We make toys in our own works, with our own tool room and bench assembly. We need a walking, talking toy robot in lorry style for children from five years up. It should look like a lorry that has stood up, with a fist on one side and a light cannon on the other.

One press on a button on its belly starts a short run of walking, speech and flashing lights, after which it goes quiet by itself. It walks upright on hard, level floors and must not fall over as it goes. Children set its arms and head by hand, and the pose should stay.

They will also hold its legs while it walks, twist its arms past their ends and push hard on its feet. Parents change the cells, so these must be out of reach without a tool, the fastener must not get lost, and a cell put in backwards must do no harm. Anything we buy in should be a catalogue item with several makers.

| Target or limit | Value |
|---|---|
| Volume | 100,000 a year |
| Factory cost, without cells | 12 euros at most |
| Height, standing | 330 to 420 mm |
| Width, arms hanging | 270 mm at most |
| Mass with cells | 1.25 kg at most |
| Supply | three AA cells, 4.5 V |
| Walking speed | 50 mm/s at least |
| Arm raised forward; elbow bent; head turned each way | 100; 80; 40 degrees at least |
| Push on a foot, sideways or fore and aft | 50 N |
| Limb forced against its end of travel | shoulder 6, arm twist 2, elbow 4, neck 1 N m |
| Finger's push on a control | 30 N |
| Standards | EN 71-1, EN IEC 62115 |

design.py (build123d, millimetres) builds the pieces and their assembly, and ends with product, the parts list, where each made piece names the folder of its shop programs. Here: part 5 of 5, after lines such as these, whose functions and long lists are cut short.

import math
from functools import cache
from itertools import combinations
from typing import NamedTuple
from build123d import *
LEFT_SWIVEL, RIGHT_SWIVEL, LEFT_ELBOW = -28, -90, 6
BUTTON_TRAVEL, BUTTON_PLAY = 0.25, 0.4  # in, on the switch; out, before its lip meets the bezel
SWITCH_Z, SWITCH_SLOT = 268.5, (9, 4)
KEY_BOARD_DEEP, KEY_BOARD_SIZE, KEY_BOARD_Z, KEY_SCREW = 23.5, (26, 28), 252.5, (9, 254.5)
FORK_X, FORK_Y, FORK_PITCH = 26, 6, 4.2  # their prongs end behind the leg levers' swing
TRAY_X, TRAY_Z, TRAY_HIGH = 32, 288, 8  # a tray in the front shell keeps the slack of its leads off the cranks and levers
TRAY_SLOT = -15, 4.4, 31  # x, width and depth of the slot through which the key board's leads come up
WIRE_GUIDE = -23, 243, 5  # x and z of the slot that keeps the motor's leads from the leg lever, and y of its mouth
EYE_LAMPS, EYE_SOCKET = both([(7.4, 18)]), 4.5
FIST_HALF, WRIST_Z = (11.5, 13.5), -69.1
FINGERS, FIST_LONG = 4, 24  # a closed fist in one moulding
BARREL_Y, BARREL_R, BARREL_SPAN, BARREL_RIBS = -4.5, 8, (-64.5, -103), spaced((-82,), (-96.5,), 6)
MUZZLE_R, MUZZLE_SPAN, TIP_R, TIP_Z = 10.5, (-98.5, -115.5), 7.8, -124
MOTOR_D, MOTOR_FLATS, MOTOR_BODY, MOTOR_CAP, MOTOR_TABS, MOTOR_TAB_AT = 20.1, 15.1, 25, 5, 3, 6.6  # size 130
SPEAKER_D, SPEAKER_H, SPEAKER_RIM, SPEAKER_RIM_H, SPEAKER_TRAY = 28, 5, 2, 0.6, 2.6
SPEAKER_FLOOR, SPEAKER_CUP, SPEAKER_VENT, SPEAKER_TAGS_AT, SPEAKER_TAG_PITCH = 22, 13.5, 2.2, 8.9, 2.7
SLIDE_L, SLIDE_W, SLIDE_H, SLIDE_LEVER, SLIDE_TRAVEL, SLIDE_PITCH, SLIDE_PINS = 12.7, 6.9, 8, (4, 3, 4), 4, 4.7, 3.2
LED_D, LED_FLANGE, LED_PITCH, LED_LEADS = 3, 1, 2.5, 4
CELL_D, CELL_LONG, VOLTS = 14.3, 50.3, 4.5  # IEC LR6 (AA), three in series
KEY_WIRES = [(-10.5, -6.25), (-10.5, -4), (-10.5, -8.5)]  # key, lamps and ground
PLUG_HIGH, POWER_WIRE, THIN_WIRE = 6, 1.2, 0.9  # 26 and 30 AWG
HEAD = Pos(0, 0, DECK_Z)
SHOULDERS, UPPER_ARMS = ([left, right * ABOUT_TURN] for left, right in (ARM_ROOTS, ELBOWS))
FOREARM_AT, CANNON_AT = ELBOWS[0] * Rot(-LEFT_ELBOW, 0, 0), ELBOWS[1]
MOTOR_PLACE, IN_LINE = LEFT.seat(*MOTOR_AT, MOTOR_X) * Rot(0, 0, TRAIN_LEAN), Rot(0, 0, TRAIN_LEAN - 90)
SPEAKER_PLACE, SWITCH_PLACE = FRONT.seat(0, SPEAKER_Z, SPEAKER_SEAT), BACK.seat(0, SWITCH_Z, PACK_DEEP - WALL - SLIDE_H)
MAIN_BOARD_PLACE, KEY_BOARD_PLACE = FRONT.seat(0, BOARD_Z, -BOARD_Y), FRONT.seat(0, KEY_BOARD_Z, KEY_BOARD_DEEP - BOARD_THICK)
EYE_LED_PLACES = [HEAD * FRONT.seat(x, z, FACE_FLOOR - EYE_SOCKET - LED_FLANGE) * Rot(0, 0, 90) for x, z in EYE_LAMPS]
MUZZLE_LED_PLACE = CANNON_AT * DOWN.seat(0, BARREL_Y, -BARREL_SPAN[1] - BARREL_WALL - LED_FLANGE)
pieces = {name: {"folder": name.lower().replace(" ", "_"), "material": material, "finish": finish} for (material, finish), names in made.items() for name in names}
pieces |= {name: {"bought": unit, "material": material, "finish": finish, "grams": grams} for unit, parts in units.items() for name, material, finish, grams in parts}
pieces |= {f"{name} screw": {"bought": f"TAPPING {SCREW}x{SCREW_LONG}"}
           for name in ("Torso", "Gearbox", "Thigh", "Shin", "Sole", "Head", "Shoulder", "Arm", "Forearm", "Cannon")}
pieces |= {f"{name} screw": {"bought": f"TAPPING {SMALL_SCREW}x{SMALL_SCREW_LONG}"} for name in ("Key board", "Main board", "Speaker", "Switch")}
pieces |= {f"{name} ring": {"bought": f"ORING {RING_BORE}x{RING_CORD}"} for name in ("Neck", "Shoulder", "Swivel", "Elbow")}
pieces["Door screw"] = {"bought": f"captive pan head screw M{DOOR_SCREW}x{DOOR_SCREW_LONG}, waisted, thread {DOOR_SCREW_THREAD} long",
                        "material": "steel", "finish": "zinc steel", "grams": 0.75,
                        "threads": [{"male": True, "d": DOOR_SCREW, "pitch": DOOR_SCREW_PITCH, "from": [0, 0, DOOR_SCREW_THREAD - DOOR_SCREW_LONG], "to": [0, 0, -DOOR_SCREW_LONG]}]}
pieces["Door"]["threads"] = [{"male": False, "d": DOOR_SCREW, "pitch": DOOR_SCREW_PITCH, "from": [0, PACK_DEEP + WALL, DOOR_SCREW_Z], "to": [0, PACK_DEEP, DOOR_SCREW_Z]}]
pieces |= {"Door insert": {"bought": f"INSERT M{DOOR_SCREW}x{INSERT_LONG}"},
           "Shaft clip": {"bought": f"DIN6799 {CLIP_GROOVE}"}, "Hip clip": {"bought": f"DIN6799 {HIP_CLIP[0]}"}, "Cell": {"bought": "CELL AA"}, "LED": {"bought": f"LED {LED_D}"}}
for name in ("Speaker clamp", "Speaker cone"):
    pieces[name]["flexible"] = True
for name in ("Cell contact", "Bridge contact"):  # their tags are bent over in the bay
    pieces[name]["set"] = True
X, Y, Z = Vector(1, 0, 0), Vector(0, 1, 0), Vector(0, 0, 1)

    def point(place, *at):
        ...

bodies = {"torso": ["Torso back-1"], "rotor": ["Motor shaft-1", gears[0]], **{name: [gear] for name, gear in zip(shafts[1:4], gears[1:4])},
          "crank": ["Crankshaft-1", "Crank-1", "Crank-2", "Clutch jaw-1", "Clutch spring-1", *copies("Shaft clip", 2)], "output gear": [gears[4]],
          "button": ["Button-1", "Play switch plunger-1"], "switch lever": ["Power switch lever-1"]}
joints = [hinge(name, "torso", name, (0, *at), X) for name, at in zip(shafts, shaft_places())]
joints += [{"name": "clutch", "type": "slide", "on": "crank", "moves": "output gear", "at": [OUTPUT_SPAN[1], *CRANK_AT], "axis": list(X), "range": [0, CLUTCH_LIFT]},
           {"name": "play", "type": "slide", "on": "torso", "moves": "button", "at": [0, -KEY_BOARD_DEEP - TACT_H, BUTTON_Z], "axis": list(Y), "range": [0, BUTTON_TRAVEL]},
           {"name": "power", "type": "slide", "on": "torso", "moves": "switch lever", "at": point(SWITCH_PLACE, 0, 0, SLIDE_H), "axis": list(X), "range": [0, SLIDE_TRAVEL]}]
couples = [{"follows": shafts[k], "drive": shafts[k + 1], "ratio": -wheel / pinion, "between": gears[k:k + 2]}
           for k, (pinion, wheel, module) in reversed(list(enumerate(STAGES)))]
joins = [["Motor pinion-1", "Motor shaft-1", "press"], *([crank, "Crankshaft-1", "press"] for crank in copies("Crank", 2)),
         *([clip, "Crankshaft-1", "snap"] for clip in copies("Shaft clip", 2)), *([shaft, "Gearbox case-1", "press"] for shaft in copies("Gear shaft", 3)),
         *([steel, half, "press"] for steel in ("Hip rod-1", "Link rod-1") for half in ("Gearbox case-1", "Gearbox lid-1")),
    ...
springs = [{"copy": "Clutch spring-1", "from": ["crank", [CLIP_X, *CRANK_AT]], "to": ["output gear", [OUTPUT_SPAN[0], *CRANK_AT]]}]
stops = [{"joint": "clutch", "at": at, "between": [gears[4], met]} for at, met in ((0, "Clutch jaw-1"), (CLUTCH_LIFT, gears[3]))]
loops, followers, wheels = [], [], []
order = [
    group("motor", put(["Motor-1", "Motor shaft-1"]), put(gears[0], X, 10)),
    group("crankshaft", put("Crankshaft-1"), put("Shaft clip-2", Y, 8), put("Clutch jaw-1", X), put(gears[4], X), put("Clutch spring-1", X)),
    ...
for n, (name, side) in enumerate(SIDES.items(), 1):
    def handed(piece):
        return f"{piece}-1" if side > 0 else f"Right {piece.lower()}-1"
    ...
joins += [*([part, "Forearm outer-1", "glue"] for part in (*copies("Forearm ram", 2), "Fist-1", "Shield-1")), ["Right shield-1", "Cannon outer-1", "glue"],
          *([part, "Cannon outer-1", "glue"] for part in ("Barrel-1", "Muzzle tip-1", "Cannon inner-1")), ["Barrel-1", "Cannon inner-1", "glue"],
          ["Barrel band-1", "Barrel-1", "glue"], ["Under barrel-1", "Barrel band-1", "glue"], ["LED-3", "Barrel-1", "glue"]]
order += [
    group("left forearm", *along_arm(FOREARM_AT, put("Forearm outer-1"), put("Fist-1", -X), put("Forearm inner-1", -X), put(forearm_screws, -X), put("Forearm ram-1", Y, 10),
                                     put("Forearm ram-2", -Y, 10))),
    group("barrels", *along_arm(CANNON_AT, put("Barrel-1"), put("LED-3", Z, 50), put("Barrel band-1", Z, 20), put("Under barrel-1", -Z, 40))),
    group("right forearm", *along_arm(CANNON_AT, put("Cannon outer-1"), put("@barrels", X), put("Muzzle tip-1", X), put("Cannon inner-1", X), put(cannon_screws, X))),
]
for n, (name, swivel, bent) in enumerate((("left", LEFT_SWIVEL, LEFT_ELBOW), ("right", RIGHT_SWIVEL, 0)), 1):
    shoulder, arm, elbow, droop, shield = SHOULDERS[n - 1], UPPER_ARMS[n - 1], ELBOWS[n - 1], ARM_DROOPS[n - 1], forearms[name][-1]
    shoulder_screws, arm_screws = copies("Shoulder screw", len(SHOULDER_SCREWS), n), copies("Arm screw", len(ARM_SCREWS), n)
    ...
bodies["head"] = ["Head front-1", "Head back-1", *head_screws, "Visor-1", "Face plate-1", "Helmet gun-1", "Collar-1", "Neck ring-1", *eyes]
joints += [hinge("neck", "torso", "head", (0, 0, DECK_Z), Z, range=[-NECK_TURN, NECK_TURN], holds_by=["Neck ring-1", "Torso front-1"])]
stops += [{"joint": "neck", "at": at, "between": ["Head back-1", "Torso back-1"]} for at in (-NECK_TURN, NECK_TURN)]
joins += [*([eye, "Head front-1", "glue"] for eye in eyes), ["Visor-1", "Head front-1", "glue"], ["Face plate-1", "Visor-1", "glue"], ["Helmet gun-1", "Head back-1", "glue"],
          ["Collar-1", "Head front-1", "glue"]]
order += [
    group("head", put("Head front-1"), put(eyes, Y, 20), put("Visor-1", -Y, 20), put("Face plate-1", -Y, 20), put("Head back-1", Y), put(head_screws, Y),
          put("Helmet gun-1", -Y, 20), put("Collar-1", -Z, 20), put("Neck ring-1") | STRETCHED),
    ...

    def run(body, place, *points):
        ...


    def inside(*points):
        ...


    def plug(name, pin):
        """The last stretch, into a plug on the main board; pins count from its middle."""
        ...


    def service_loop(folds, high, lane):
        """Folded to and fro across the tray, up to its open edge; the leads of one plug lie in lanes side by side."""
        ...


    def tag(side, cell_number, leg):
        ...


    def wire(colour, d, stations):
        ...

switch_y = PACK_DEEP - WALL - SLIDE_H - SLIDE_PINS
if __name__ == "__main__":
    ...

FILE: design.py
    cables = [wire("red", POWER_WIRE, inside(tag(1, 1, -1), (31.5, 21.5, 290), (33.5, 22, 276), (24, 24, SWITCH_Z), (11, 25.5, SWITCH_Z), (SLIDE_PITCH, switch_y, SWITCH_Z))),
              wire("red", POWER_WIRE, inside((0, switch_y, SWITCH_Z), (-4, 23, SWITCH_Z), (-15, 19, SWITCH_Z), (-28, 20.5, 270.5), (-FORK_X - 4.5, 14.5, 279),
                                             (-28, 7, 284.5), (-25, 7, 289)) + plug("battery", -0.5)),
              wire("black", POWER_WIRE, inside(tag(-1, 3, 1), (-31, 19, 263), (-FORK_X - 5, 12, 277), (-29, 4.5, 285), (-22.5, 4.5, 290.5)) + plug("battery", 0.5)),
              wire("blue", POWER_WIRE, inside(tag(1, 2, -1), (29.5, 20, 274), (29.5, 20, 264), tag(1, 3, 1)))]
    in_cannon = (0, -3, -76), (-2, 0, -66), (-2.7, 1, -58), (-2.7, -3, -38), (-2.7, -5, -23), (0, -5.5, -13), (0, -7.5, 0)
    in_arm = (0, -2, 13), (-2.5, -4, 25), (-2.6, -4.4, 33), (-1.9, -2.7, 37.5), (-0.3, -0.6, 42)
    for side, colour in ((-1, "red"), (1, "black")):
        half, twin = side / 2, side * 0.55 * THIN_WIRE
        eye_leads = [run("head", place, (half * LED_PITCH, 0, -LED_LEADS)) for place in EYE_LED_PLACES]  # the two eyes are in parallel
        cables += [
            wire(colour, POWER_WIRE, run("torso", MOTOR_PLACE, (side * MOTOR_TAB_AT, 0, -MOTOR_BODY - MOTOR_TABS))
                 + inside((-20.5, 7 + 4 * side, 229), (WIRE_GUIDE[0], WIRE_GUIDE[2] + 4 + 0.7 * side, WIRE_GUIDE[1]), (-26.5, 9 + side, 266), (-FORK_X - 2.2, 9 + side, 279),
                          (-24, 7 + side, 284.5), (-15 + side, 3 + side, 287), (-8.5 + side, 5.5, 290.5)) + plug("motor", half)),
            wire(colour, THIN_WIRE, run("torso", SPEAKER_PLACE, *((half * SPEAKER_TAG_PITCH, -SPEAKER_TAGS_AT, -SPEAKER_TRAY - 1.3 - back) for back in (0, 6)))
                 + inside((-9, -35 + twin, 297)) + service_loop(3, 5, twin) + inside((12, -5 - twin, 293.5), (21.5 + side, 4, 292)) + plug("speaker", half)),
            wire(colour, THIN_WIRE, eye_leads[0] + run("head", HEAD, (0, -1, EYE_LAMPS[0][1] + half * LED_PITCH)) + eye_leads[1]),
            wire(colour, THIN_WIRE, eye_leads[side < 0]
                 + run("head", HEAD, (6.5 * side, -1.2, 13.5), (5.7 * side, -2, 9.5), (4.6 * side, -2.5, 5.5), (2 * side, -1.6, 1.5), (side, -1, -5))
                 + inside((4, -4 + side, 319), (12, -5 + side, 313 + side), (20 + side, 3, 312)) + plug("eyes", half)),
            wire(colour, THIN_WIRE, run("right forearm", MUZZLE_LED_PLACE, (half * LED_PITCH, 0, -LED_LEADS))
                 + run("right forearm", CANNON_AT, *((x + twin, y, z) for x, y, z in in_cannon))
                 + run("right upper arm", CANNON_AT, *((x + twin, y, z) for x, y, z in in_arm))
                 + run("right shoulder", SHOULDERS[1], *((x, twin, z) for x, z in ((0, -18), (-4, -6), (-13, -0.5), (-24, 0))))
                 + inside((-48, -3, 319 + twin), (-38, -8, 314 + twin), (-27, -4, 312 + twin), (-22.5 - side, 4, 312)) + plug("cannon", -half))]
    for pin, (colour, (x, y)) in enumerate(zip(("white", "yellow", "black"), KEY_WIRES), -1):
        z, apart = KEY_BOARD_Z + y, 1.2 * pin
        cables += [wire(colour, THIN_WIRE, run("torso", KEY_BOARD_PLACE, (x, y, 0), (x - 4, y, -2.6))
                        + inside((-19, -22, z + 2.5), (-19 + apart, -26, 260), *((TRAY_SLOT[0], -27 - apart, TRAY_Z + high) for high in (-9, 0.5)), (-10, -26 - apart, TRAY_Z + 4))
                        + service_loop(2, 1, apart) + inside((0, -5 - apart, 290.5), (7.5 + 2 * pin, 4, 292)) + plug("key", pin))]

    FORCED = {"left shoulder": 6, "left swivel": 2, "left elbow": 4, "neck": 1}  # N m of a child's hand against the stops
    product = {
        "name": "Walking, talking toy robot", "yearly": 100000, "pieces": pieces, "bodies": bodies, "joins": joins, "joints": joints, "stops": stops, "loops": loops,
        "couples": couples, "followers": followers,
        "rolls": {"along": list(-Y), "wheels": wheels},
        # At 4.5 V the motor gives 0.75 mN m at 6800 rpm; after 97 to 1 and its losses that is the rating, and the clutch sets the peak.
        "drives": [{"joint": "crank", "by": ["Motor-1", "Motor shaft-1"], "rated": 0.045, "peak": 0.11, "speed": 415}],
        "tools": [{"on": "Fist-1", "at": point(FOREARM_AT, 0, 0, WRIST_Z - FIST_LONG), "payload_kg": 0},
                  {"on": "Muzzle tip-1", "at": point(CANNON_AT, 0, BARREL_Y, TIP_Z), "payload_kg": 0}],
        "springs": springs, "cables": cables, "order": order,
        "show": [{"move": {"power": SLIDE_TRAVEL}, "seconds": 0.3}, {"move": {"play": BUTTON_TRAVEL}, "seconds": 0.2}, {"move": {"play": 0}, "light": True, "seconds": 0.2},
                 {"move": {"right swivel": -RIGHT_SWIVEL, "left swivel": -LEFT_SWIVEL, "neck": -30}, "seconds": 0.7},
                 {"move": {"right shoulder": 90, "right elbow": 15, "left shoulder": 30, "left elbow": 65, "neck": 15}, "seconds": 1.1},
                 {"move": {"crank": 1440, "roll": 220}, "seconds": 3.5, "steady": True}],
        "spec": {"grams": 1070, "volts": VOLTS, "size": [229, None, 375],
                 "loads": [*({"on": "Foot-1", "newtons": 50, "way": list(way)} for way in (X, Y)), *({"joint": joint, "newton_metres": torque} for joint, torque in FORCED.items())]},
    }
